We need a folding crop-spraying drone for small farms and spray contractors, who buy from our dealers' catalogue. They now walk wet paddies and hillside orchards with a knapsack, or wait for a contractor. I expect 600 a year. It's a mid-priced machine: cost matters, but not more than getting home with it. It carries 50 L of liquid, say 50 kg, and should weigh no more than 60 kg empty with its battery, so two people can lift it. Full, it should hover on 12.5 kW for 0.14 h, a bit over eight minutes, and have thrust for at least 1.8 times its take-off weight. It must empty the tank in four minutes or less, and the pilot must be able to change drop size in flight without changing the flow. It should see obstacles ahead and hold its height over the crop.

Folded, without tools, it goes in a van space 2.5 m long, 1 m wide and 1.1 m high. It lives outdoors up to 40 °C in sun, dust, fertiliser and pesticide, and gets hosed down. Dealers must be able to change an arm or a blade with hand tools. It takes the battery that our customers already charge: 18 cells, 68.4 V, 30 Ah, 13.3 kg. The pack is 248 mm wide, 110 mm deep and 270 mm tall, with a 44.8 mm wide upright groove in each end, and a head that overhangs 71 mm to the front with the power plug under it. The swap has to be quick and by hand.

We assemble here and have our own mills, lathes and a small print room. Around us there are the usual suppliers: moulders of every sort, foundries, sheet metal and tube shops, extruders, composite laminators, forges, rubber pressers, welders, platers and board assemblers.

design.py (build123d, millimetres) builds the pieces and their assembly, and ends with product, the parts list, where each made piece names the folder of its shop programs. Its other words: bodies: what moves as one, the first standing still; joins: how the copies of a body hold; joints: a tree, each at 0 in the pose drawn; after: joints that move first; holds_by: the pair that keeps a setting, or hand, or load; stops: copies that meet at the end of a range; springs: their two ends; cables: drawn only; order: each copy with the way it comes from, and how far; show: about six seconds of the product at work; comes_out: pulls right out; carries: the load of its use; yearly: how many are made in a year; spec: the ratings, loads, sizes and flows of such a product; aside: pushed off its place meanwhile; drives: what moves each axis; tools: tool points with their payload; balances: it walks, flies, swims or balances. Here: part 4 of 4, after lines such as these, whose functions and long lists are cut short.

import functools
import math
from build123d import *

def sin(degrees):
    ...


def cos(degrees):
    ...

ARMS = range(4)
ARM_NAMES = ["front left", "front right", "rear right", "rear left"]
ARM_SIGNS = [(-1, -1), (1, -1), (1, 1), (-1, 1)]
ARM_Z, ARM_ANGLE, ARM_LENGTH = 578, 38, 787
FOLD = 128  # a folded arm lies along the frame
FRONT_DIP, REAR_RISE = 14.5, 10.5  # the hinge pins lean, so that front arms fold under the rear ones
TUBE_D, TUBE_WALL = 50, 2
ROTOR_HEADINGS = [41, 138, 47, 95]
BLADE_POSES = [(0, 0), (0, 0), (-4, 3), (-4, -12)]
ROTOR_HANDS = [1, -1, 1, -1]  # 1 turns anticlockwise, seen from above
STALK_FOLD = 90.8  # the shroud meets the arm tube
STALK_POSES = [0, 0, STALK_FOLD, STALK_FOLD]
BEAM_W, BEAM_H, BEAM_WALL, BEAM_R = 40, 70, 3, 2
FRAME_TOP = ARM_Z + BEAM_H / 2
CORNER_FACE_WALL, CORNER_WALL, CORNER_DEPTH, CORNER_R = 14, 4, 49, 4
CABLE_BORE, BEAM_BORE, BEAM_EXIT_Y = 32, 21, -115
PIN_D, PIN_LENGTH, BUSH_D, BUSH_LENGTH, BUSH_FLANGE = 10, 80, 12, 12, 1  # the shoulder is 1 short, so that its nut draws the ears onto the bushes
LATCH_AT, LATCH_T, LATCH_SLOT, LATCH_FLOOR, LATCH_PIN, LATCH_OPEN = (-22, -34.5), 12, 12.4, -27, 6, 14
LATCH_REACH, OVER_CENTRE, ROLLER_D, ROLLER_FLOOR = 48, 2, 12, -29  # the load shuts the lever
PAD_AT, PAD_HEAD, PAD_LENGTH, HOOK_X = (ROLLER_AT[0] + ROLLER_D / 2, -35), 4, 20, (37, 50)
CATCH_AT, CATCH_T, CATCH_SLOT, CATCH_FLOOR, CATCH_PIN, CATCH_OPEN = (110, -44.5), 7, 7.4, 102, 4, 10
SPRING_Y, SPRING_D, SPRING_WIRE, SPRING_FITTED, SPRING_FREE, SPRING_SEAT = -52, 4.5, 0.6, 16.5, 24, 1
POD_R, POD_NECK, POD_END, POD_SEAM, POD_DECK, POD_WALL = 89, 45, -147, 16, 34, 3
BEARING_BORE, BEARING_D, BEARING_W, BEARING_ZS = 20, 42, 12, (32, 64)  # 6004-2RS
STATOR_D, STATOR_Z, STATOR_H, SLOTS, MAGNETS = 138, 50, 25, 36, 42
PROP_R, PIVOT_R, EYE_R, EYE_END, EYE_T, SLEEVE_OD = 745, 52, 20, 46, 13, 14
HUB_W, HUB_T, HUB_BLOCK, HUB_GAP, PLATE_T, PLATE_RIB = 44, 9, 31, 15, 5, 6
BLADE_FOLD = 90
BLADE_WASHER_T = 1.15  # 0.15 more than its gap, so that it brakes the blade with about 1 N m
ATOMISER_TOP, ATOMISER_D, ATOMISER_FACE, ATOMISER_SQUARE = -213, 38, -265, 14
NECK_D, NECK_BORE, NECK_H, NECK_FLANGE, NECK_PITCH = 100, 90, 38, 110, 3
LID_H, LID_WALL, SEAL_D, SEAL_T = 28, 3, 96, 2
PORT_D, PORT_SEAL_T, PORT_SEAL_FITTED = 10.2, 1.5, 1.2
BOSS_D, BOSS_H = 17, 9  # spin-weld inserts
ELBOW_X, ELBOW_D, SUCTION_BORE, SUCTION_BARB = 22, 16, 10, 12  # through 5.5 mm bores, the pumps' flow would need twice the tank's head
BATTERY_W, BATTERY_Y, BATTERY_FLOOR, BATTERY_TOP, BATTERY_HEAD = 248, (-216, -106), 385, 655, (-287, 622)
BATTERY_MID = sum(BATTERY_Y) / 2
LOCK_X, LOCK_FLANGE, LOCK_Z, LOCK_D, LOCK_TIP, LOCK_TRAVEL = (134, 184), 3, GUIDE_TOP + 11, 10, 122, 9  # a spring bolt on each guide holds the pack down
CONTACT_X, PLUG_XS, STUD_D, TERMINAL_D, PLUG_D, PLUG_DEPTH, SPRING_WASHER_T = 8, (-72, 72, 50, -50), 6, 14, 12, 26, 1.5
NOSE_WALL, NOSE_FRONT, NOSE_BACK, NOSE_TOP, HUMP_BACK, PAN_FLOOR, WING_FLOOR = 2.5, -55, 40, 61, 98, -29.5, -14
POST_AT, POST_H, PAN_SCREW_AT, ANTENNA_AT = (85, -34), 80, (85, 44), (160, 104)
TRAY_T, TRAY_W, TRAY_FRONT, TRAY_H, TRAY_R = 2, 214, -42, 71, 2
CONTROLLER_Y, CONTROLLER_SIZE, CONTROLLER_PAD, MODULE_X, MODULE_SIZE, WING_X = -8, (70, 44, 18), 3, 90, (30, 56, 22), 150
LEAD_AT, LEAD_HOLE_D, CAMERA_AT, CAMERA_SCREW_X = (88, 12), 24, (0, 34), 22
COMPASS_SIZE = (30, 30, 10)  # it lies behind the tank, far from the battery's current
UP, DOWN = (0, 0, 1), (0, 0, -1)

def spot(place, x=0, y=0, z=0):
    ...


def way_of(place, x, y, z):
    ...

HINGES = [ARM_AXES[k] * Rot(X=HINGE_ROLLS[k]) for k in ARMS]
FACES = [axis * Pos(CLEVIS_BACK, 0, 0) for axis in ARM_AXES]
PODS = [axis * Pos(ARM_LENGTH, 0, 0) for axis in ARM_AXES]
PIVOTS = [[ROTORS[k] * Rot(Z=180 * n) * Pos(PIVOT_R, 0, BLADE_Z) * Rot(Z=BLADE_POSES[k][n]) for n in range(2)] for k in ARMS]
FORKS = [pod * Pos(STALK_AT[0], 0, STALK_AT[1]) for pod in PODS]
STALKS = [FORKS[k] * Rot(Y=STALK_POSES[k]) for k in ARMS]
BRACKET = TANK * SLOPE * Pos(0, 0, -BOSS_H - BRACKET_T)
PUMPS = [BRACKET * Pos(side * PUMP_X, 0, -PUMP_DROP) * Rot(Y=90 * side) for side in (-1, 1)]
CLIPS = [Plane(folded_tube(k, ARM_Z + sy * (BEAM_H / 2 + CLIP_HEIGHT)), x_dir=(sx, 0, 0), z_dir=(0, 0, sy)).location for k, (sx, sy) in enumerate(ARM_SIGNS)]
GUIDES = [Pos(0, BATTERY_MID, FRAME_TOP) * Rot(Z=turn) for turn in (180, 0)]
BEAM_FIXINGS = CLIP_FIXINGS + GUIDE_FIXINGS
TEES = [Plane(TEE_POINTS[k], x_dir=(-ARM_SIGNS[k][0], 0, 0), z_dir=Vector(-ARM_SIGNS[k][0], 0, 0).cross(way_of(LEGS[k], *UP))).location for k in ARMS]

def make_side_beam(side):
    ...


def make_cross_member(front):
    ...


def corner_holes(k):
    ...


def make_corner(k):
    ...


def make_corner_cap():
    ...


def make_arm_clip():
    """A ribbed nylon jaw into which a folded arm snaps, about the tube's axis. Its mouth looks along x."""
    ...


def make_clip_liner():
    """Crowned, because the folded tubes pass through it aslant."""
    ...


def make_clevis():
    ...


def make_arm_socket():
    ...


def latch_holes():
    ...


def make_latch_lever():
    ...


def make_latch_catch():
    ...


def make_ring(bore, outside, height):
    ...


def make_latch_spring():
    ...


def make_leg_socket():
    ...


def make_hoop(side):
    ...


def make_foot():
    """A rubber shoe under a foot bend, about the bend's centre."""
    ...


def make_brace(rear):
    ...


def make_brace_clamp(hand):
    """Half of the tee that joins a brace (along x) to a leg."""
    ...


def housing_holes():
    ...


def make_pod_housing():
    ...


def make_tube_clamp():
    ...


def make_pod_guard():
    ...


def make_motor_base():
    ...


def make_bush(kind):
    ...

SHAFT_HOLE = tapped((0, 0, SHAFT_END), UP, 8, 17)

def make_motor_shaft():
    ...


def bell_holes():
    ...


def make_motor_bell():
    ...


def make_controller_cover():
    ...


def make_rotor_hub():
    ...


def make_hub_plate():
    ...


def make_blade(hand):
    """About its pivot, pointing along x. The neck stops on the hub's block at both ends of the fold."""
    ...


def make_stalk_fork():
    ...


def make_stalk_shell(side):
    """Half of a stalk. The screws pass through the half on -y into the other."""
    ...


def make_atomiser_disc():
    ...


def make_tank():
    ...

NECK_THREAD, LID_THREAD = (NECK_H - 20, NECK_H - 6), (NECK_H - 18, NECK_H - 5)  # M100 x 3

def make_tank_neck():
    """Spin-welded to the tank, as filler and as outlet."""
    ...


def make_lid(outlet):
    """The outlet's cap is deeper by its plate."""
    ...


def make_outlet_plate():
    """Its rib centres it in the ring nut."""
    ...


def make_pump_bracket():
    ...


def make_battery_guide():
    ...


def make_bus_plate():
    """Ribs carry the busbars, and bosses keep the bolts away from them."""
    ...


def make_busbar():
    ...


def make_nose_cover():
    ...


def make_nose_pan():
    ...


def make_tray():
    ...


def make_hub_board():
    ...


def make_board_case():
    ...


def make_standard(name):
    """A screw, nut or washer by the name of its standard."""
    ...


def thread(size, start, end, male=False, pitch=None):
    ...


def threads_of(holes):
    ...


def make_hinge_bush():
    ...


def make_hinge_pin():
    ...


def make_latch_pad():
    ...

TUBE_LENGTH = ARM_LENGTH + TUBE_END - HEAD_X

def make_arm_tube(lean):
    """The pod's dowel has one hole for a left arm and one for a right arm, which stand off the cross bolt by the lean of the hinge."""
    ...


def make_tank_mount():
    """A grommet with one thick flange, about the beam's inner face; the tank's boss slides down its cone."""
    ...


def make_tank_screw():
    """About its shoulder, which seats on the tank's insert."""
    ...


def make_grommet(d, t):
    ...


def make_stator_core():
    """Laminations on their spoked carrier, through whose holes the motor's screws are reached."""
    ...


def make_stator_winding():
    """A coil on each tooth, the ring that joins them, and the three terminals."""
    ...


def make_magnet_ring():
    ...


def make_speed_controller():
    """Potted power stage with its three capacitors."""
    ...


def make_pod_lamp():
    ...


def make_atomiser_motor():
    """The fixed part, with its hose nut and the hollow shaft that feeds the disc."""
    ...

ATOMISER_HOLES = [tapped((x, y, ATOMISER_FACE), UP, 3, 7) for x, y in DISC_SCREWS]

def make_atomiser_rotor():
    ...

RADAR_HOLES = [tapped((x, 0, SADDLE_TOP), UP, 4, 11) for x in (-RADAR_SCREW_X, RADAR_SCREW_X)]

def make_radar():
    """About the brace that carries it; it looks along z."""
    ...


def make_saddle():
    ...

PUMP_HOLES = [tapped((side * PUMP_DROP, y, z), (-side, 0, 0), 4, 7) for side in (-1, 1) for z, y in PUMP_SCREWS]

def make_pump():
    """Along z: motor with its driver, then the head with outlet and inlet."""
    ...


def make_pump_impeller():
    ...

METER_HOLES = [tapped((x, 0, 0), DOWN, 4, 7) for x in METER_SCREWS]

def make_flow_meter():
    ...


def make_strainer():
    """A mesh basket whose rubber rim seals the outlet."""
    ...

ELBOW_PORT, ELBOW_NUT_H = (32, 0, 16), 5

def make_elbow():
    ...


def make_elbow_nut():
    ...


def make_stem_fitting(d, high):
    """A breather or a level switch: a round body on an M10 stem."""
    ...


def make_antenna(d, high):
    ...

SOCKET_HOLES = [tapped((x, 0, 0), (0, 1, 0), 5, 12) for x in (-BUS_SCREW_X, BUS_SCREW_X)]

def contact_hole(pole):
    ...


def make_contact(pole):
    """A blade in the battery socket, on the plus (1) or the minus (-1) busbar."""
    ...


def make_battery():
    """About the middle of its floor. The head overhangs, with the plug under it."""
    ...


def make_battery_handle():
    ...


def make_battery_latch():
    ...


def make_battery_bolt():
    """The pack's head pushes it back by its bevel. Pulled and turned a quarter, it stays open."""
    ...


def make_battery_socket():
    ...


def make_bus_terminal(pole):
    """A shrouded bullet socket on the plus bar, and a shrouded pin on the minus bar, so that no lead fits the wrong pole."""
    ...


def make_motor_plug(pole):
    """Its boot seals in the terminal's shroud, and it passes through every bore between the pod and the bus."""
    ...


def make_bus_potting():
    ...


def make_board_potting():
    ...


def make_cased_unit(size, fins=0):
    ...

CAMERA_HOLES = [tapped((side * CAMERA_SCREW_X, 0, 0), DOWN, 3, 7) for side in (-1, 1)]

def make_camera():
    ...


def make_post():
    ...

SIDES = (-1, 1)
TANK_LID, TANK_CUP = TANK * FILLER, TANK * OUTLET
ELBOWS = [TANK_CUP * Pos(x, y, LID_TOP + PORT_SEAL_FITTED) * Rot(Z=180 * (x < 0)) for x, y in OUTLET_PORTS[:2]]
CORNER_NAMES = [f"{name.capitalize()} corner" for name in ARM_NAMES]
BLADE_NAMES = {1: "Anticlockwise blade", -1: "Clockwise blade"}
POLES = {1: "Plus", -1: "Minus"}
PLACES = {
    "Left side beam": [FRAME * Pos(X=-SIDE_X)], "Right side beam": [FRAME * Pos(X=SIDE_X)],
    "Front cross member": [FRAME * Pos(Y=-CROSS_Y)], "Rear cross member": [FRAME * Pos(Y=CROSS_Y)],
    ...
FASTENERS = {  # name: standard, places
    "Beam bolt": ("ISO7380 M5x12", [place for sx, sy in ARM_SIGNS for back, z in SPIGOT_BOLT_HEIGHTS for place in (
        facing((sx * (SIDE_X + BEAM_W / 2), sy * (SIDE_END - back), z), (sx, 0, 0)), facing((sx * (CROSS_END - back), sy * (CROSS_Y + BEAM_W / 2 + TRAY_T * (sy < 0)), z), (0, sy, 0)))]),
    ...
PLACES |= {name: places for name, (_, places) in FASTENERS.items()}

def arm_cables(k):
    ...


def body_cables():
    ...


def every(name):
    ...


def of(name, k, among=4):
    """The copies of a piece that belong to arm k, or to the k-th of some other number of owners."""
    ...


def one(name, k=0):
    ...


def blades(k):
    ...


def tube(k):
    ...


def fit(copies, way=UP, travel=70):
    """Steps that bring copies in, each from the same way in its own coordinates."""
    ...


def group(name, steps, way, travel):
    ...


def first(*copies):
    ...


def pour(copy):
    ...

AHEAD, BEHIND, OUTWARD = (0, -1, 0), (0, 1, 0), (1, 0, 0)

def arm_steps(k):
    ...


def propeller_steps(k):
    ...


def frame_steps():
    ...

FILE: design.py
def gear_steps():
    steps = []
    for n, (hoop, legs) in enumerate((("Left hoop", (0, 3)), ("Right hoop", (1, 2)))):
        built = [*first(one(hoop)), *fit(of("Foot", n, 2), AHEAD)]
        for k in legs:
            built += [*fit(of("Leg socket", k), travel=80), *fit(of("Leg bolt", k)), *fit(of("Leg nut", k))]
        steps += group(hoop.lower(), built, DOWN, 60)
    steps += fit(every("Flange screw"))
    for brace, left, right in (("Front brace-1", 0, 1), ("Rear brace-1", 3, 2)):
        steps += [*fit([one("Brace clamp", left), one("Brace clamp back", right)]), {"put": [brace], "from": list(way_of(TEES[right], *UP)), "travel": 70},
                  *fit([one("Brace clamp back", left), one("Brace clamp", right)])]
    return steps + [step for name in ("Tee bolt", "Tee nut", "Brace bolt", "Brace nut", "Gusset screw", "Gusset nut", "Radar saddle", "Radar", "Radar screw") for step in fit(every(name))]


def tank_steps():
    filler = [*first("Filler cap-1"), *fit("Port seal-1"), *fit("Breather-1"), *fit("Breather nut-1"), *fit("Cap gasket-1", DOWN)]
    outlet = [*first("Outlet cap-1"), *fit("Outlet plate-1", DOWN), *fit(every("Elbow seal") + every("Port seal")[1:]), *fit(every("Hose elbow")), *fit(every("Elbow nut")),
              *fit("Level switch-1"), *fit("Port nut-1"), *fit("Strainer-1", DOWN, 90)]
    pumps = [*first("Pump bracket-1"), *({"put": [one("Pump", n), one("Pump impeller", n)], "from": list(way_of(BRACKET, *DOWN)), "travel": 40} for n in range(2)),
             *fit("Flow meter-1", DOWN), *fit(every("Pump screw"))]
    tank = [*first("Tank-1"), *fit(every("Tank neck")), *fit(every("Tank insert")), *group("filler cap", filler, way_of(TANK_LID, *UP), 50), *group("outlet cap", outlet, DOWN, 100)]
    return [*group("tank", tank, UP, 520), *fit(every("Tank screw"), travel=100), *group("pumps", pumps, DOWN, 130), *fit(every("Bracket screw"), travel=100)]


def fitting_steps():
    clips = [step for k in ARMS for step in group(f"{ARM_NAMES[k]} clip", [*first(one("Arm clip", k)), *fit(one("Clip liner", k), OUTWARD)], way_of(CLIPS[k], *UP), 50)]
    return [*clips, *fit(every("Clip screw")), *fit(every("Battery guide"), travel=100), *fit(every("Battery latch") + every("Battery bolt")), *fit(every("Guide screw"))]


def nose_steps():
    hub = [*first("Board case-1"), *fit("Hub board-1"), *pour("Board potting-1")]
    cover = [*first("Nose cover-1"), *fit(["Satellite antenna-1", "Link antenna-1"]), *fit(every("Antenna nut"))]
    return [*fit("Nose pan-1", DOWN), *fit(every("Cover post"), travel=100), *fit(every("Pan screw")), *fit("Lead grommet-1", travel=100), *fit("Camera-1", DOWN), *fit(every("Camera screw"), travel=100),
            *group("hub", hub, UP, 100), *fit(every("Board screw"), travel=100), *fit("Controller pad-1", travel=100), *fit(["Flight controller-1", *every("Power module"), "Receiver-1"], travel=100),
            *group("nose cover", cover, UP, 100), *fit(every("Cover screw"))]


def arm_bodies(k):
    name, mine = ARM_NAMES[k], lambda *pieces: [copy for piece in pieces for copy in of(piece, k)]
    return {f"{name} latch": mine("Latch lever", "Latch pad", "Pad nut", "Catch pin", "Latch spring"), f"{name} catch": mine("Latch catch"),
            f"{name} arm": [tube(k), of("Latch pin", k)[1]] + mine("Hinge bush", "Latch roller", "Pod dowel") +
                           mine("Arm socket", "Socket bolt", "Socket nut", "Pod housing", "Tube clamp", "Clamp screw", "Pod guard", "Guard screw", "Motor base", "Motor screw", "Stator core",
                                "Stator winding", "Bearing outer ring", "Outer spacer", "Speed controller", "Pod lamp", "Controller cover", "Controller screw", "Controller foot screw",
                                "Stalk fork", "Fork screw", "Fork nut", "Stalk washer", "Stalk bolt", "Stalk nut"),
            f"{name} rotor": mine("Motor bell", "Magnet ring", "Motor shaft", "Bearing inner ring", "Inner spacer", "Shaft washer", "Shaft screw", "Rotor hub", "Hub plate", "Hub screw",
                                  "Blade sleeve", "Blade washer", "Blade bolt washer", "Blade bolt"),
            **{f"{name} blade {n + 1}": [blade] for n, blade in enumerate(blades(k))},
            f"{name} stalk": mine("Stalk shell", "Stalk cover", "Stalk screw", "Atomiser motor"),
            f"{name} disc": mine("Atomiser rotor", "Atomiser disc", "Disc screw")}


def stowed(k):
    """Before an arm folds, its hub is turned across it and both blades are laid outward."""
    name, (sx, sy) = ARM_NAMES[k], ARM_SIGNS[k]
    across = math.degrees(math.atan2(sy * sin(ARM_ANGLE), sx * cos(ARM_ANGLE))) - 90
    turn = (across - ROTOR_HEADINGS[k] + 180) % 360 - 180
    return {f"{name} rotor": turn, f"{name} blade 1": BLADE_FOLD - BLADE_POSES[k][0], f"{name} blade 2": -BLADE_FOLD - BLADE_POSES[k][1]}


def arm_joints(k):
    name = ARM_NAMES[k]
    hinge = lambda joint, base, moves, place, axis=UP, **more: {"name": f"{name} {joint}", "type": "hinge", "on": base, "moves": f"{name} {moves}", "at": list(place.position), "axis": list(way_of(place, *axis)), **more}
    unlocked = {f"{name} catch": CATCH_OPEN}
    after = {**unlocked, f"{name} latch": LATCH_OPEN, **stowed(k)}
    if ARM_SIGNS[k][1] > 0:  # the front arm of that side is folded first, and the stalk hangs down
        front = ARM_NAMES[3 - k]
        after |= {f"{name} stalk": -STALK_POSES[k], **stowed(3 - k), f"{front} fold": FOLD}
    return [hinge("latch", "frame", "latch", HINGES[k] * Pos(LATCH_AT), DOWN, range=[0, LATCH_OPEN], after=unlocked, holds_by=[one("Latch catch", k), one("Arm socket", k)]),
            hinge("catch", f"{name} latch", "catch", HINGES[k] * Pos(CATCH_AT), DOWN, range=[0, CATCH_OPEN]),
            hinge("fold", "frame", "arm", HINGES[k], range=[0, FOLD], after=after, holds_by=[of("Hinge bush", k)[0], one("Clevis", k)]),
            hinge("rotor", f"{name} arm", "rotor", PODS[k] * Pos(Z=STATOR_Z)),
            *(hinge(f"blade {n + 1}", f"{name} rotor", f"blade {n + 1}", PIVOTS[k][n], range=[-BLADE_FOLD - pose, BLADE_FOLD - pose],
                    holds_by=[of("Blade washer", k)[2 * n + 1], blades(k)[n]]) for n, pose in enumerate(BLADE_POSES[k])),
            hinge("stalk", f"{name} arm", "stalk", FORKS[k], BEHIND, range=[-STALK_POSES[k], STALK_FOLD - STALK_POSES[k]], holds_by=[of("Stalk washer", k)[1], one("Stalk shell", k)]),
            hinge("atomiser", f"{name} stalk", "disc", STALKS[k] * Pos(Z=ATOMISER_FACE))]


def arm_stops(k):
    stop = lambda joint, at, *pair: {"joint": f"{ARM_NAMES[k]} {joint}", "at": at, "between": [copy if "-" in copy else one(copy, k) for copy in pair]}
    return [*(stop("fold", at, "Arm socket", "Clevis") for at in (0, FOLD)), *(stop("latch", at, "Latch lever", "Clevis") for at in (0, LATCH_OPEN)),
            *(stop("catch", at, "Latch catch", "Latch lever") for at in (0, CATCH_OPEN)),
            *(stop(f"blade {n + 1}", side * BLADE_FOLD - BLADE_POSES[k][n], blade, "Rotor hub") for n, blade in enumerate(blades(k)) for side in SIDES),
            stop("stalk", -STALK_POSES[k], "Stalk shell", "Stalk fork"), stop("stalk", STALK_FOLD - STALK_POSES[k], "Stalk shell", tube(k))]


def side_beam(place):
    return "Left side beam-1" if place.position.X < 0 else "Right side beam-1"


def arm_joins(k):
    mine = lambda piece: one(piece, k)
    return [*([bush, mine("Arm socket"), "press"] for bush in of("Hinge bush", k)), *([pin, mine(piece), "press"] for pin, piece in zip(of("Latch pin", k), ("Clevis", "Arm socket"))),
            [mine("Catch pin"), mine("Latch lever"), "press"], [tube(k), mine("Arm socket"), "glue"], [tube(k), mine("Tube clamp"), "clamp"], [mine("Pod dowel"), mine("Pod housing"), "press"],
            [mine("Stator core"), mine("Motor base"), "glue"], [mine("Magnet ring"), mine("Motor bell"), "press"], [mine("Clip liner"), mine("Arm clip"), "glue"],
            [one(CORNER_NAMES[k]), side_beam(FACES[k]), "glue"], [one(CORNER_NAMES[k]), f"{'Front' if k < 2 else 'Rear'} cross member-1", "glue"],
            [mine("Motor shaft"), mine("Motor bell"), "press"], [mine("Foot"), f"{'Left' if k < 2 else 'Right'} hoop-1", "glue"]]


def made(folder, material, finish, holes=(), **more):
    listed = threads_of(holes)
    return {"folder": folder, "material": material, "finish": finish, **({"threads": listed} if listed else {}), **more}


def bought(name, finish, material, grams, **more):
    return {"bought": name, "finish": finish, "material": material, "grams": grams, **more}


BLACK, DARK, GREY = "#1c1c1e anodised aluminium", "#1e1e20 plastic", "#8b929b plastic"
ALLOY, HARD_ALLOY, PROFILE, SHEET, CAST, NYLON = "aluminium 6061-T6", "aluminium 7075-T6", "aluminium 6063-T6", "aluminium 5052-H32", "aluminium A380", "PA6-GF30"
INSULATOR = "PBT-GF30 V0"
STATOR, ESC = "outrunner stator 138 x 25, 36 slots, wound for 45 rpm/V", "potted field-oriented speed controller 18S, phase current 100 A continuous and 200 A peak, with lamp"
ATOMISER, PUMP = "brushless atomiser motor 35 mm with hollow feed shaft and driver, 68 V 130 W", "impeller pump 8 L/min with 10 mm inlet bore, brushless motor and driver, 68 V 170 W"
PACK = "lithium battery pack 18S 68.4 V 30 Ah with protection and thermistors"
SOCKET = "blind-mating battery socket 250 A, 600 A peak, with floating contacts, precharge and three fused taps"
LOCK = "stainless spring latch with flange, bevelled 10 mm bolt and rest position"
RESIN = "two-part polyurethane potting resin"
WETTED = ["Breather nut", "Port nut", "Disc screw", "Stalk screw", "Bracket screw", "Pump screw", "Controller screw"]
STEM = [thread(10, (0, 0, 0), (0, 0, -10), True, 1)]

PIECES = {
    **{f"{side} side beam": made(f"{side.lower()}_side_beam", PROFILE, BLACK) for side in ("Left", "Right")},
    **{f"{end} cross member": made(f"{end.lower()}_cross_member", PROFILE, BLACK) for end in ("Front", "Rear")},
    **{name: made(name.lower().replace(" ", "_"), "aluminium A356", "#1c1c1e paint", corner_holes(k)) for k, name in enumerate(CORNER_NAMES)},  # heat-treated to T6 by the foundry
    "Corner cap": made("corner_cap", SHEET, BLACK), "Arm clip": made("arm_clip", NYLON, DARK), "Clip liner": made("clip_liner", "rubber EPDM", "black rubber"),
    "Clevis": made("clevis", HARD_ALLOY, BLACK), "Arm socket": made("arm_socket", HARD_ALLOY, BLACK), "Latch lever": made("latch_lever", HARD_ALLOY, BLACK, latch_holes()),
    "Latch catch": made("latch_catch", HARD_ALLOY, BLACK), "Latch spring": made("latch_spring", "stainless steel 304", "stainless steel"),
    "Leg socket": made("leg_socket", CAST, "#1c1c1e paint"), "Foot": made("foot", "rubber EPDM", "black rubber"),
    **{f"{side} hoop": made(f"{side.lower()}_hoop", ALLOY, BLACK) for side in ("Left", "Right")},
    **{f"{end} brace": made(f"{end.lower()}_brace", ALLOY, BLACK) for end in ("Front", "Rear")},
    "Brace clamp": made("brace_clamp", NYLON, DARK), "Brace clamp back": made("brace_clamp_back", NYLON, DARK),
    "Pod housing": made("pod_housing", CAST, "#1c1c1e paint", housing_holes()), "Tube clamp": made("tube_clamp", CAST, "#1c1c1e paint"),
    "Pod guard": made("pod_guard", NYLON, DARK), "Controller cover": made("controller_cover", NYLON, DARK),
    "Motor base": made("motor_base", ALLOY, BLACK), "Motor bell": made("motor_bell", ALLOY, BLACK, bell_holes()),
    "Motor shaft": made("motor_shaft", "stainless steel 420", "stainless steel", [SHAFT_HOLE]),
    "Outer spacer": made("outer_spacer", ALLOY, "aluminium"), "Inner spacer": made("inner_spacer", ALLOY, "aluminium"), "Blade sleeve": made("blade_sleeve", "stainless steel 303", "stainless steel"),
    "Rotor hub": made("rotor_hub", HARD_ALLOY, BLACK, threads=[thread(8, (x, 0, HUB_T), (x, 0, 0)) for x in (-PIVOT_R, PIVOT_R)]), "Hub plate": made("hub_plate", HARD_ALLOY, BLACK),
    **{name: made(name.lower().replace(" ", "_"), "PA6-CF30", "#4a4b50 plastic") for name in BLADE_NAMES.values()},
    "Stalk fork": made("stalk_fork", SHEET, BLACK), "Stalk shell": made("stalk_shell", NYLON, DARK), "Stalk cover": made("stalk_cover", NYLON, DARK),
    "Atomiser disc": made("atomiser_disc", "acetal (POM)", DARK),
    "Tank": made("tank", "HDPE", "#e6e3e8 plastic"),
    "Tank neck": made("tank_neck", "HDPE", "#e6e3e8 plastic", threads=[thread(NECK_D, (0, 0, NECK_THREAD[1]), (0, 0, NECK_THREAD[0]), True, NECK_PITCH)]),
    **{name: made(name.lower().replace(" ", "_"), "HDPE", DARK, threads=[thread(NECK_D, (0, 0, LID_THREAD[0]), (0, 0, LID_THREAD[1]), False, NECK_PITCH)]) for name in ("Filler cap", "Outlet cap")},
    "Outlet plate": made("outlet_plate", "PP-GF30", DARK), "Pump bracket": made("pump_bracket", SHEET, BLACK), "Electronics tray": made("electronics_tray", SHEET, BLACK),
    "Battery guide": made("battery_guide", PROFILE, BLACK), "Bus plate": made("bus_plate", INSULATOR, DARK), "Busbar": made("busbar", "copper", "tin"),
    "Board case": made("board_case", INSULATOR, DARK),
    "Nose cover": made("nose_cover", "ASA", GREY), "Nose pan": made("nose_pan", "ASA", GREY), "Hub board": made("hub_board", "FR4", "green"),

    **{f"{end} arm tube": bought(f"carbon fibre tube {TUBE_D} x {TUBE_D - 2 * TUBE_WALL}, {TUBE_LENGTH} long, cross-drilled for a {end.lower()} arm", "#252628 plastic", "carbon fibre", 320) for end in ("Front", "Rear")},
    "Hinge bush": bought("flanged plain bush 10 x 12 x 12", "bronze", "phosphor bronze", 5),
    "Hinge pin": bought("shoulder screw ISO 7379 10 x 80, M8, class 12.9, zinc-nickel plated", "zinc steel", "alloy steel 42CrMo4", 62,
                        threads=[thread(8, (0, 0, -PIN_LENGTH), (0, 0, -PIN_LENGTH - 13), True)]),
    "Latch roller": bought("hardened stainless bush 6.05 x 12 x 12, greased", "stainless steel", "stainless steel 420", 8),
    "Latch pad": bought(f"hardened stainless hexagon stop screw M6 x {PAD_LENGTH}", "stainless steel", "stainless steel 420", 7, threads=[thread(6, (0, 0, 0), (0, 0, -PAD_LENGTH), True)]),
    "Tank mount": bought("anti-vibration grommet 6 x 14 for a 3 mm wall", "black rubber", "rubber EPDM", 2),
    "Tank screw": bought("shoulder screw ISO 7379 6 x 12, M5, stainless", "stainless steel", "stainless steel", 6, threads=[thread(5, (0, 0, 0), (0, 0, -8), True)]),
    "Corner grommet": bought("grommet for a 32 mm hole in a 4 mm wall", "black rubber", "rubber EPDM", 3),
    "Rivet nut": bought("flush rivet nut M4", "stainless steel", "stainless steel", 1, threads=[thread(4, (0, 0, 0), (0, 0, 10))]),
    "Grommet": bought("grommet for a 32 mm hole", "black rubber", "rubber EPDM", 2), "Lead grommet": bought(f"grommet for a {LEAD_HOLE_D} mm hole", "black rubber", "rubber EPDM", 2),
    "Stator core": bought(STATOR, "steel", "electrical steel", 820), "Stator winding": bought(STATOR, "copper", "copper", 480),
    "Magnet ring": bought("rotor ring 150 mm with 42 NdFeB magnets", "#1c1c1e paint", "steel", 480),
    "Bearing outer ring": {"bought": "BEARING 6004"}, "Bearing inner ring": {"bought": "BEARING 6004"},
    "Shaft washer": bought("washer DIN 9021 M8", "stainless steel", "stainless steel", 6),
    "Speed controller": bought(ESC, "#30343a plastic", "aluminium", 170), "Pod lamp": bought(ESC, "#b9c4ff plastic", "PC", 6),
    "Blade washer": bought("PTFE-faced EPDM washer 14 x 36 x 1.15", "white plastic", "rubber EPDM", 2),
    "Atomiser motor": bought(ATOMISER, BLACK, "aluminium", 85), "Atomiser rotor": bought(ATOMISER, BLACK, "steel", 55, threads=threads_of(ATOMISER_HOLES)),
    "Radar": bought("millimetre-wave radar 12 V 3 W, CAN", DARK, "PC", 130, threads=threads_of(RADAR_HOLES)),
    "Radar saddle": bought("saddle washer for 20 mm tube", DARK, "PA6", 1),
    "Pump": bought(PUMP, DARK, "PP", 380, threads=threads_of(PUMP_HOLES)), "Pump impeller": bought(PUMP, "white plastic", "PP", 110),
    "Flow meter": bought("two-channel electromagnetic flow meter with shut-off valves, 12 V 8 W", DARK, "PP", 240, threads=threads_of(METER_HOLES)),
    "Strainer": bought("50 mesh strainer basket with sealing rim", "white plastic", "TPE", 35), "Cap gasket": bought("flat gasket 90 x 97 x 2.3", "black rubber", "rubber EPDM", 3),
    "Port seal": bought("sealing washer 10 x 15 x 1.5", "black rubber", "rubber EPDM", 0.2),
    "Hose elbow": bought("hose elbow M16 x 1.5 to 12 mm barb with 10 mm bore and hose nut", "stainless steel", "stainless steel", 65, threads=[thread(ELBOW_D, (0, 0, 0), (0, 0, -10), True, 1.5)]),
    "Elbow nut": bought("thin nut M16 x 1.5, 22 across flats", "stainless steel", "stainless steel", 9, threads=[thread(ELBOW_D, (0, 0, 0), (0, 0, ELBOW_NUT_H), False, 1.5)]),
    "Elbow seal": bought("sealing washer 16 x 22 x 1.5", "black rubber", "rubber EPDM", 0.4),
    "Breather": bought("tank breather and pressure relief valve M10 x 1, opens at 20 mbar", DARK, "PP", 4, threads=STEM), "Level switch": bought("float level switch M10 x 1", "white plastic", "PP", 12, threads=STEM),
    "Tank insert": bought("spin-weld boss with M5 insert", "#e6e3e8 plastic", "HDPE", 6, threads=[thread(5, (0, 0, BOSS_H), (0, 0, 0))]),
    "Battery": bought(PACK, "#9aa0a8 plastic", "PC", 13220), "Battery handle": bought(PACK, DARK, "PA6", 80),
    "Battery latch": bought(LOCK, "#1c1c1e paint", "stainless steel", 70), "Battery bolt": bought(LOCK, "#1c1c1e paint", "stainless steel", 45),
    "Battery socket": bought(SOCKET, DARK, "PA6", 80, threads=threads_of(SOCKET_HOLES)),
    **{f"{name} contact": bought(SOCKET, "copper", "copper", 36 - 6 * pole, threads=threads_of([contact_hole(pole)])) for pole, name in POLES.items()},
    "Terminal washer": bought("conical spring washer DIN 6796 M6", "zinc steel", "spring steel", 1.5),
    **{name: bought(f"8 mm bullet {half} 150 A, gold plated, {fixing}", finish, "brass", 9) for name, half, fixing, finish in (
        ("Plus bus terminal", "socket", "with solder stud and shroud", "#c0281e plastic"), ("Minus bus terminal", "pin", "with solder stud and shroud", DARK),
        ("Plus motor plug", "pin", "with sealing boot", "#c0281e plastic"), ("Minus motor plug", "socket", "with sealing boot", DARK))},
    "Bus potting": bought(f"black {RESIN}", "black rubber", "TPU", 115), "Board potting": bought(f"clear {RESIN}", "clear", "TPU", 70),
    "Cover post": bought(f"hexagon spacer M4 x {POST_H}", "red paint", "aluminium", 11, threads=[thread(4, (0, 0, 0), (0, 0, 10)), thread(4, (0, 0, POST_H), (0, 0, POST_H - 10))]),
    "Controller pad": bought("self-adhesive damping pad 66 x 40 x 3", "grey foam", "foam", 2),
    "Flight controller": bought("flight controller with three inertial sensors, barometer, satellite receiver, two supply inputs and two CAN ports, 12 V 5 W, IP67", BLACK, "aluminium", 90),
    "Power module": bought("potted step-down power module 18S to 12 V 5 A, IP67", BLACK, "aluminium", 70), "Receiver": bought("radio and video link receiver 12 V 4 W, IP67", "#30343a plastic", "ABS", 45),
    "Camera": bought("120 degree camera with two lamps, 12 V 6 W", DARK, "PC", 60, threads=threads_of(CAMERA_HOLES)),
    "Compass": bought("potted three-axis compass 12 V 0.3 W, CAN, IP67", DARK, "ABS", 15),
    "Satellite antenna": bought("helical satellite antenna, M8 stud", DARK, "ABS", 30, threads=[thread(8, (0, 0, 0), (0, 0, -9), True)]),
    "Link antenna": bought("stub antenna 2.4 GHz, M8 stud", DARK, "ABS", 8, threads=[thread(8, (0, 0, 0), (0, 0, -9), True)]),
    **{name: {"bought": standard} for name, (standard, _) in FASTENERS.items()},
    **{name: {"bought": FASTENERS[name][0], "finish": "stainless steel", "material": "stainless steel"} for name in WETTED},
}


def copies(name, piece=None):
    piece = piece or make_standard(FASTENERS[name][0])
    return [place * piece for place in PLACES[name]]


if __name__ == "__main__":
    assembly = Compound(children=[
        *copies("Left side beam", make_side_beam(-1)),  # Left side beam
        *copies("Right side beam", make_side_beam(1)),  # Right side beam
        *copies("Front cross member", make_cross_member(True)),  # Front cross member
        *copies("Rear cross member", make_cross_member(False)),  # Rear cross member
        *copies("Front left corner", make_corner(0)),  # Front left corner
        *copies("Front right corner", make_corner(1)),  # Front right corner
        *copies("Rear right corner", make_corner(2)),  # Rear right corner
        *copies("Rear left corner", make_corner(3)),  # Rear left corner
        *copies("Corner cap", make_corner_cap()),  # Corner cap
        *copies("Arm clip", make_arm_clip()),  # Arm clip
        *copies("Clip liner", make_clip_liner()),  # Clip liner
        *copies("Rivet nut", make_ring(4, 6, 10)),  # Rivet nut
        *copies("Grommet", make_grommet(CABLE_BORE, BEAM_WALL)),  # Grommet
        *copies("Clevis", make_clevis()),  # Clevis
        *copies("Arm socket", make_arm_socket()),  # Arm socket
        *copies("Latch lever", make_latch_lever()),  # Latch lever
        *copies("Latch catch", make_latch_catch()),  # Latch catch
        *copies("Latch pad", make_latch_pad()),  # Latch pad
        *copies("Latch roller", make_ring(LATCH_PIN + 0.05, ROLLER_D, LATCH_T)),  # Latch roller
        *copies("Corner grommet", make_grommet(CABLE_BORE, CORNER_WALL)),  # Corner grommet
        *copies("Latch spring", make_latch_spring()),  # Latch spring
        *copies("Hinge bush", make_hinge_bush()),  # Hinge bush
        *copies("Hinge pin", make_hinge_pin()),  # Hinge pin
        *copies("Front arm tube", make_arm_tube(FRONT_DIP)),  # Front arm tube
        *copies("Rear arm tube", make_arm_tube(REAR_RISE)),  # Rear arm tube
        *copies("Leg socket", make_leg_socket()),  # Leg socket
        *copies("Left hoop", make_hoop(-1)),  # Left hoop
        *copies("Right hoop", make_hoop(1)),  # Right hoop
        *copies("Foot", make_foot()),  # Foot
        *copies("Front brace", make_brace(False)),  # Front brace
        *copies("Rear brace", make_brace(True)),  # Rear brace
        *copies("Brace clamp", make_brace_clamp(1)),  # Brace clamp
        *copies("Brace clamp back", make_brace_clamp(-1)),  # Brace clamp back
        *copies("Radar", make_radar()),  # Radar
        *copies("Radar saddle", make_saddle()),  # Radar saddle
        *copies("Pod housing", make_pod_housing()),  # Pod housing
        *copies("Tube clamp", make_tube_clamp()),  # Tube clamp
        *copies("Pod guard", make_pod_guard()),  # Pod guard
        *copies("Motor base", make_motor_base()),  # Motor base
        *copies("Stator core", make_stator_core()),  # Stator core
        *copies("Stator winding", make_stator_winding()),  # Stator winding
        *copies("Speed controller", make_speed_controller()),  # Speed controller
        *copies("Pod lamp", make_pod_lamp()),  # Pod lamp
        *copies("Controller cover", make_controller_cover()),  # Controller cover
        *copies("Bearing outer ring", make_ring(27.6, BEARING_D, BEARING_W)),  # Bearing outer ring
        *copies("Bearing inner ring", make_ring(BEARING_BORE, 27, BEARING_W)),  # Bearing inner ring
        *copies("Outer spacer", make_bush("outer spacer")),  # Outer spacer
        *copies("Inner spacer", make_bush("inner spacer")),  # Inner spacer
        *copies("Motor shaft", make_motor_shaft()),  # Motor shaft
        *copies("Motor bell", make_motor_bell()),  # Motor bell
        *copies("Magnet ring", make_magnet_ring()),  # Magnet ring
        *copies("Shaft washer", make_ring(8.4, 24, 2)),  # Shaft washer
        *copies("Rotor hub", make_rotor_hub()),  # Rotor hub
        *copies("Hub plate", make_hub_plate()),  # Hub plate
        *copies("Blade sleeve", make_bush("blade sleeve")),  # Blade sleeve
        *copies("Blade washer", make_ring(SLEEVE_OD + 0.1, 36, BLADE_WASHER_T)),  # Blade washer
        *copies("Anticlockwise blade", make_blade(1)),  # Anticlockwise blade
        *copies("Clockwise blade", make_blade(-1)),  # Clockwise blade
        *copies("Stalk fork", make_stalk_fork()),  # Stalk fork
        *copies("Stalk shell", make_stalk_shell(1)),  # Stalk shell
        *copies("Stalk cover", make_stalk_shell(-1)),  # Stalk cover
        *copies("Atomiser motor", make_atomiser_motor()),  # Atomiser motor
        *copies("Atomiser rotor", make_atomiser_rotor()),  # Atomiser rotor
        *copies("Atomiser disc", make_atomiser_disc()),  # Atomiser disc
        *copies("Tank", make_tank()),  # Tank
        *copies("Tank neck", make_tank_neck()),  # Tank neck
        *copies("Filler cap", make_lid(False)),  # Filler cap
        *copies("Outlet cap", make_lid(True)),  # Outlet cap
        *copies("Outlet plate", make_outlet_plate()),  # Outlet plate
        *copies("Strainer", make_strainer()),  # Strainer
        *copies("Cap gasket", make_ring(NECK_BORE, SEAL_D + 1, SEAL_T + 0.3)),  # Cap gasket
        *copies("Breather", make_stem_fitting(24, 7)),  # Breather
        *copies("Hose elbow", make_elbow()),  # Hose elbow
        *copies("Elbow nut", make_elbow_nut()),  # Elbow nut
        *copies("Elbow seal", make_ring(ELBOW_D, 22, PORT_SEAL_T)),  # Elbow seal
        *copies("Level switch", make_stem_fitting(18, 44)),  # Level switch
        *copies("Port seal", make_ring(10, 15, PORT_SEAL_T)),  # Port seal
        *copies("Tank insert", make_ring(5, BOSS_D, BOSS_H)),  # Tank insert
        *copies("Tank mount", make_tank_mount()),  # Tank mount
        *copies("Tank screw", make_tank_screw()),  # Tank screw
        *copies("Pump bracket", make_pump_bracket()),  # Pump bracket
        *copies("Pump", make_pump()),  # Pump
        *copies("Pump impeller", make_pump_impeller()),  # Pump impeller
        *copies("Flow meter", make_flow_meter()),  # Flow meter
        *copies("Battery", make_battery()),  # Battery
        *copies("Battery handle", make_battery_handle()),  # Battery handle
        *copies("Battery guide", make_battery_guide()),  # Battery guide
        *copies("Battery latch", make_battery_latch()),  # Battery latch
        *copies("Battery bolt", make_battery_bolt()),  # Battery bolt
        *copies("Battery socket", make_battery_socket()),  # Battery socket
        *copies("Plus contact", make_contact(1)),  # Plus contact
        *copies("Minus contact", make_contact(-1)),  # Minus contact
        *copies("Bus plate", make_bus_plate()),  # Bus plate
        *copies("Busbar", make_busbar()),  # Busbar
        *copies("Terminal washer", make_ring(6.4, 14, SPRING_WASHER_T)),  # Terminal washer
        *copies("Plus bus terminal", make_bus_terminal(1)),  # Plus bus terminal
        *copies("Minus bus terminal", make_bus_terminal(-1)),  # Minus bus terminal
        *copies("Bus potting", make_bus_potting()),  # Bus potting
        *copies("Plus motor plug", make_motor_plug(1)),  # Plus motor plug
        *copies("Minus motor plug", make_motor_plug(-1)),  # Minus motor plug
        *copies("Electronics tray", make_tray()),  # Electronics tray
        *copies("Nose pan", make_nose_pan()),  # Nose pan
        *copies("Nose cover", make_nose_cover()),  # Nose cover
        *copies("Board case", make_board_case()),  # Board case
        *copies("Hub board", make_hub_board()),  # Hub board
        *copies("Board potting", make_board_potting()),  # Board potting
        *copies("Lead grommet", make_grommet(LEAD_HOLE_D, TRAY_T + NOSE_WALL)),  # Lead grommet
        *copies("Cover post", make_post()),  # Cover post
        *copies("Controller pad", make_cased_unit((66, 40, CONTROLLER_PAD))),  # Controller pad
        *copies("Flight controller", make_cased_unit(CONTROLLER_SIZE)),  # Flight controller
        *copies("Power module", make_cased_unit(MODULE_SIZE, fins=7)),  # Power module
        *copies("Receiver", make_cased_unit(MODULE_SIZE)),  # Receiver
        *copies("Camera", make_camera()),  # Camera
        *copies("Compass", make_cased_unit(COMPASS_SIZE)),  # Compass
        *copies("Satellite antenna", make_antenna(36, 62)),  # Satellite antenna
        *copies("Link antenna", make_antenna(20, 16)),  # Link antenna
        *copies("Beam bolt"),  # Beam bolt
        *copies("Cap screw"),  # Cap screw
        *copies("Guide screw"),  # Guide screw
        *copies("Clip screw"),  # Clip screw
        *copies("Clevis screw"),  # Clevis screw
        *copies("Hinge washer"),  # Hinge washer
        *copies("Hinge nut"),  # Hinge nut
        *copies("Latch pin"),  # Latch pin
        *copies("Catch pin"),  # Catch pin
        *copies("Pad nut"),  # Pad nut
        *copies("Pod dowel"),  # Pod dowel
        *copies("Socket bolt"),  # Socket bolt
        *copies("Socket nut"),  # Socket nut
        *copies("Flange screw"),  # Flange screw
        *copies("Leg bolt"),  # Leg bolt
        *copies("Leg nut"),  # Leg nut
        *copies("Tee bolt"),  # Tee bolt
        *copies("Tee nut"),  # Tee nut
        *copies("Gusset screw"),  # Gusset screw
        *copies("Gusset nut"),  # Gusset nut
        *copies("Brace bolt"),  # Brace bolt
        *copies("Brace nut"),  # Brace nut
        *copies("Radar screw"),  # Radar screw
        *copies("Clamp screw"),  # Clamp screw
        *copies("Guard screw"),  # Guard screw
        *copies("Motor screw"),  # Motor screw
        *copies("Controller foot screw"),  # Controller foot screw
        *copies("Controller screw"),  # Controller screw
        *copies("Shaft screw"),  # Shaft screw
        *copies("Hub screw"),  # Hub screw
        *copies("Blade bolt washer"),  # Blade bolt washer
        *copies("Blade bolt"),  # Blade bolt
        *copies("Fork screw"),  # Fork screw
        *copies("Fork nut"),  # Fork nut
        *copies("Stalk washer"),  # Stalk washer
        *copies("Stalk bolt"),  # Stalk bolt
        *copies("Stalk nut"),  # Stalk nut
        *copies("Stalk screw"),  # Stalk screw
        *copies("Disc screw"),  # Disc screw
        *copies("Breather nut"),  # Breather nut
        *copies("Port nut"),  # Port nut
        *copies("Bracket screw"),  # Bracket screw
        *copies("Pump screw"),  # Pump screw
        *copies("Bus bolt"),  # Bus bolt
        *copies("Terminal screw"),  # Terminal screw
        *copies("Board standoff"),  # Board standoff
        *copies("Board screw"),  # Board screw
        *copies("Tray nut"),  # Tray nut
        *copies("Pan screw"),  # Pan screw
        *copies("Camera screw"),  # Camera screw
        *copies("Cover screw"),  # Cover screw
        *copies("Antenna nut"),  # Antenna nut
    ])

THRUST, TANK_HEAD = 520, 0.08  # newtons of one rotor at most; bar at the bottom of the vented tank
PUMP_NAMES = ["left pump", "right pump"]
LOCK_NAMES = ["left battery latch", "right battery latch"]
REAR_ARMS = ARM_NAMES[2:]


def fold_side(front, rear):
    """One side is folded at a time: with both front arms back and both rear arms out, the aircraft would tip onto its tail."""
    return [{"move": {f"{front} fold": FOLD}, "seconds": 0.7}, {"move": {f"{front} latch": 0, f"{rear} stalk": -STALK_FOLD}, "seconds": 0.3},
            {"move": {f"{front} catch": 0, f"{rear} fold": FOLD}, "seconds": 0.7}]


product = {
    "name": "Folding quadcopter sprayer, 50 L",
    "yearly": 600,
    "balances": True,
    "pieces": PIECES,
    "bodies": {"frame": ["Front cross member-1"], **{name: copies for k in ARMS for name, copies in arm_bodies(k).items()}, **{name: [one("Pump impeller", n)] for n, name in enumerate(PUMP_NAMES)},
               "battery": ["Battery-1", "Battery handle-1"], **{name: [one("Battery bolt", n)] for n, name in enumerate(LOCK_NAMES)},
               "filler cap": ["Filler cap-1", "Cap gasket-1", "Breather-1", "Port seal-1", "Breather nut-1"]},

    "joins": [*(join for k in ARMS for join in arm_joins(k)),
              *([nut, beam, "crimp"] for nut, beam in zip(every("Rivet nut"), [*map(side_beam, BEAM_FIXINGS)] + 2 * ["Front cross member-1"])),
              *([copy, "Tank-1", "weld"] for copy in every("Tank neck") + every("Tank insert")),  # spin-welded
              *([copy, "Electronics tray-1", "press"] for copy in every("Board standoff") + every("Tray nut")),
              *([one(f"{pole} bus terminal", k), one("Busbar", n), "solder"] for n, pole in enumerate(POLES.values()) for k in ARMS),
              *([one(f"{pole} motor plug", k), one(f"{pole} bus terminal", k), "press"] for pole in POLES.values() for k in ARMS),
              ["Bus potting-1", "Bus plate-1", "glue"], ["Board potting-1", "Board case-1", "glue"], ["Hub board-1", "Board potting-1", "glue"],
              ["Controller pad-1", "Board potting-1", "glue"], ["Flight controller-1", "Controller pad-1", "glue"],
              ["Power module-1", "Electronics tray-1", "glue"], ["Power module-2", "Nose pan-1", "glue"], ["Receiver-1", "Nose pan-1", "glue"], ["Compass-1", "Rear cross member-1", "glue"],  # on foam tape
              ["Cap gasket-1", "Filler cap-1", "press"]],
    "joints": [*(joint for k in ARMS for joint in arm_joints(k)),
               *({"name": name, "type": "slide", "on": "frame", "moves": name, "at": list(spot(GUIDES[n], LOCK_X[0], 0, LOCK_Z)), "axis": list(way_of(GUIDES[n], *OUTWARD)),
                  "range": [0, LOCK_TRAVEL], "holds_by": [one("Battery bolt", n), one("Battery latch", n)]} for n, name in enumerate(LOCK_NAMES)),
               {"name": "battery", "type": "slide", "on": "frame", "moves": "battery", "at": [0, BATTERY_MID, FRAME_TOP], "axis": list(UP), "range": [0, BATTERY_TOP - BATTERY_FLOOR],
                "comes_out": True, "holds_by": "hand", "after": {name: LOCK_TRAVEL for name in LOCK_NAMES}},
               {"name": "filler cap", "type": "screw", "on": "frame", "moves": "filler cap", "at": list(TANK_LID.position), "axis": list(way_of(TANK_LID, *UP)), "pitch": NECK_PITCH,
                "range": [0, 5 * 360], "comes_out": True},
               *({"name": name, "type": "hinge", "on": "frame", "moves": name, "at": list(spot(PUMPS[n], z=50)), "axis": list(way_of(PUMPS[n], *UP))} for n, name in enumerate(PUMP_NAMES))],
    "stops": [*(stop for k in ARMS for stop in arm_stops(k)), {"joint": "filler cap", "at": 0, "between": ["Cap gasket-1", "Tank neck-1"]},
              {"joint": "battery", "at": 0, "between": ["Battery-1", "Battery guide-1"]},
              *({"joint": name, "at": at, "between": [one("Battery bolt", n), one("Battery latch", n)]} for n, name in enumerate(LOCK_NAMES) for at in (0, LOCK_TRAVEL))],
    "springs": [{"copy": one("Latch spring", k), "from": [f"{ARM_NAMES[k]} latch", list(spot(PLACES["Latch spring"][k]))],
                 "to": [f"{ARM_NAMES[k]} catch", list(spot(PLACES["Latch spring"][k], z=SPRING_FITTED))]} for k in ARMS],
    "drives": [*({"joint": f"{ARM_NAMES[k]} rotor", "by": [one("Stator core", k), one("Magnet ring", k)], "rated": 20, "peak": 37, "speed": 2000 * 6} for k in ARMS),
               *({"joint": f"{ARM_NAMES[k]} atomiser", "by": [one("Atomiser motor", k), one("Atomiser rotor", k)], "rated": 0.1, "peak": 0.2, "speed": 12000 * 6} for k in ARMS),
               *({"joint": name, "by": [one("Pump", n), one("Pump impeller", n)], "rated": 0.15, "peak": 0.3, "speed": 9000 * 6} for n, name in enumerate(PUMP_NAMES))],
    "tools": [{"on": "Tank-1", "at": [0, 30, 500], "payload_kg": 50}],
    "carries": [{"on": ["Tank-1"], "newtons": 490}],
    "cables": [*(run for k in ARMS for run in arm_cables(k)), *body_cables()],
    "order": [*frame_steps(), *gear_steps(), *(step for k in ARMS for step in arm_steps(k)), *tank_steps(), *fitting_steps(),
              *nose_steps(), *(step for k in ARMS for step in propeller_steps(k)),
              {"put": ["Battery-1", "Battery handle-1"], "from": list(UP), "travel": 400, "aside": {one("Battery bolt", n): list(way_of(GUIDES[n], LOCK_TRAVEL, 0, 0)) for n in range(2)}}],
    "show": [{"move": {f"{name} stalk": -STALK_FOLD for name in REAR_ARMS}, "seconds": 0.6},
             {"move": {**{f"{ARM_NAMES[k]} rotor": ROTOR_HANDS[k] * 1440 for k in ARMS}, **{f"{name} atomiser": 2160 for name in ARM_NAMES}, **{name: 2160 for name in PUMP_NAMES}}, "seconds": 2.5, "steady": True},
             {"move": {**{joint: value + ROTOR_HANDS[k] * 1440 * ("rotor" in joint) for k in ARMS for joint, value in stowed(k).items()}, **{f"{name} catch": CATCH_OPEN for name in ARM_NAMES},
                       **{f"{name} stalk": 0 for name in REAR_ARMS}}, "seconds": 0.8},
             {"move": {f"{name} latch": LATCH_OPEN for name in ARM_NAMES}, "seconds": 0.3},
             *fold_side("front left", "rear left"), *fold_side("front right", "rear right")],
    "spec": {"grams": 55000, "volts": 68.4, "watts": 12500, "run_hours": 0.14,
             "loads": [{"in": "Tank-1", "bar": TANK_HEAD}, *({"on": one("Pod housing", k), "newtons": THRUST, "way": list(UP), "at": list(spot(PODS[k], z=POD_DECK))} for k in (0, 2))],
             "flows": [{"of": "water", "bar": TANK_HEAD, "in": list(spot(TANK_LID, z=NECK_H - 5)), "out": list(spot(elbow, ELBOW_PORT[0] - 2, 0, ELBOW_PORT[2])), "bore": 9} for elbow in ELBOWS]},
}
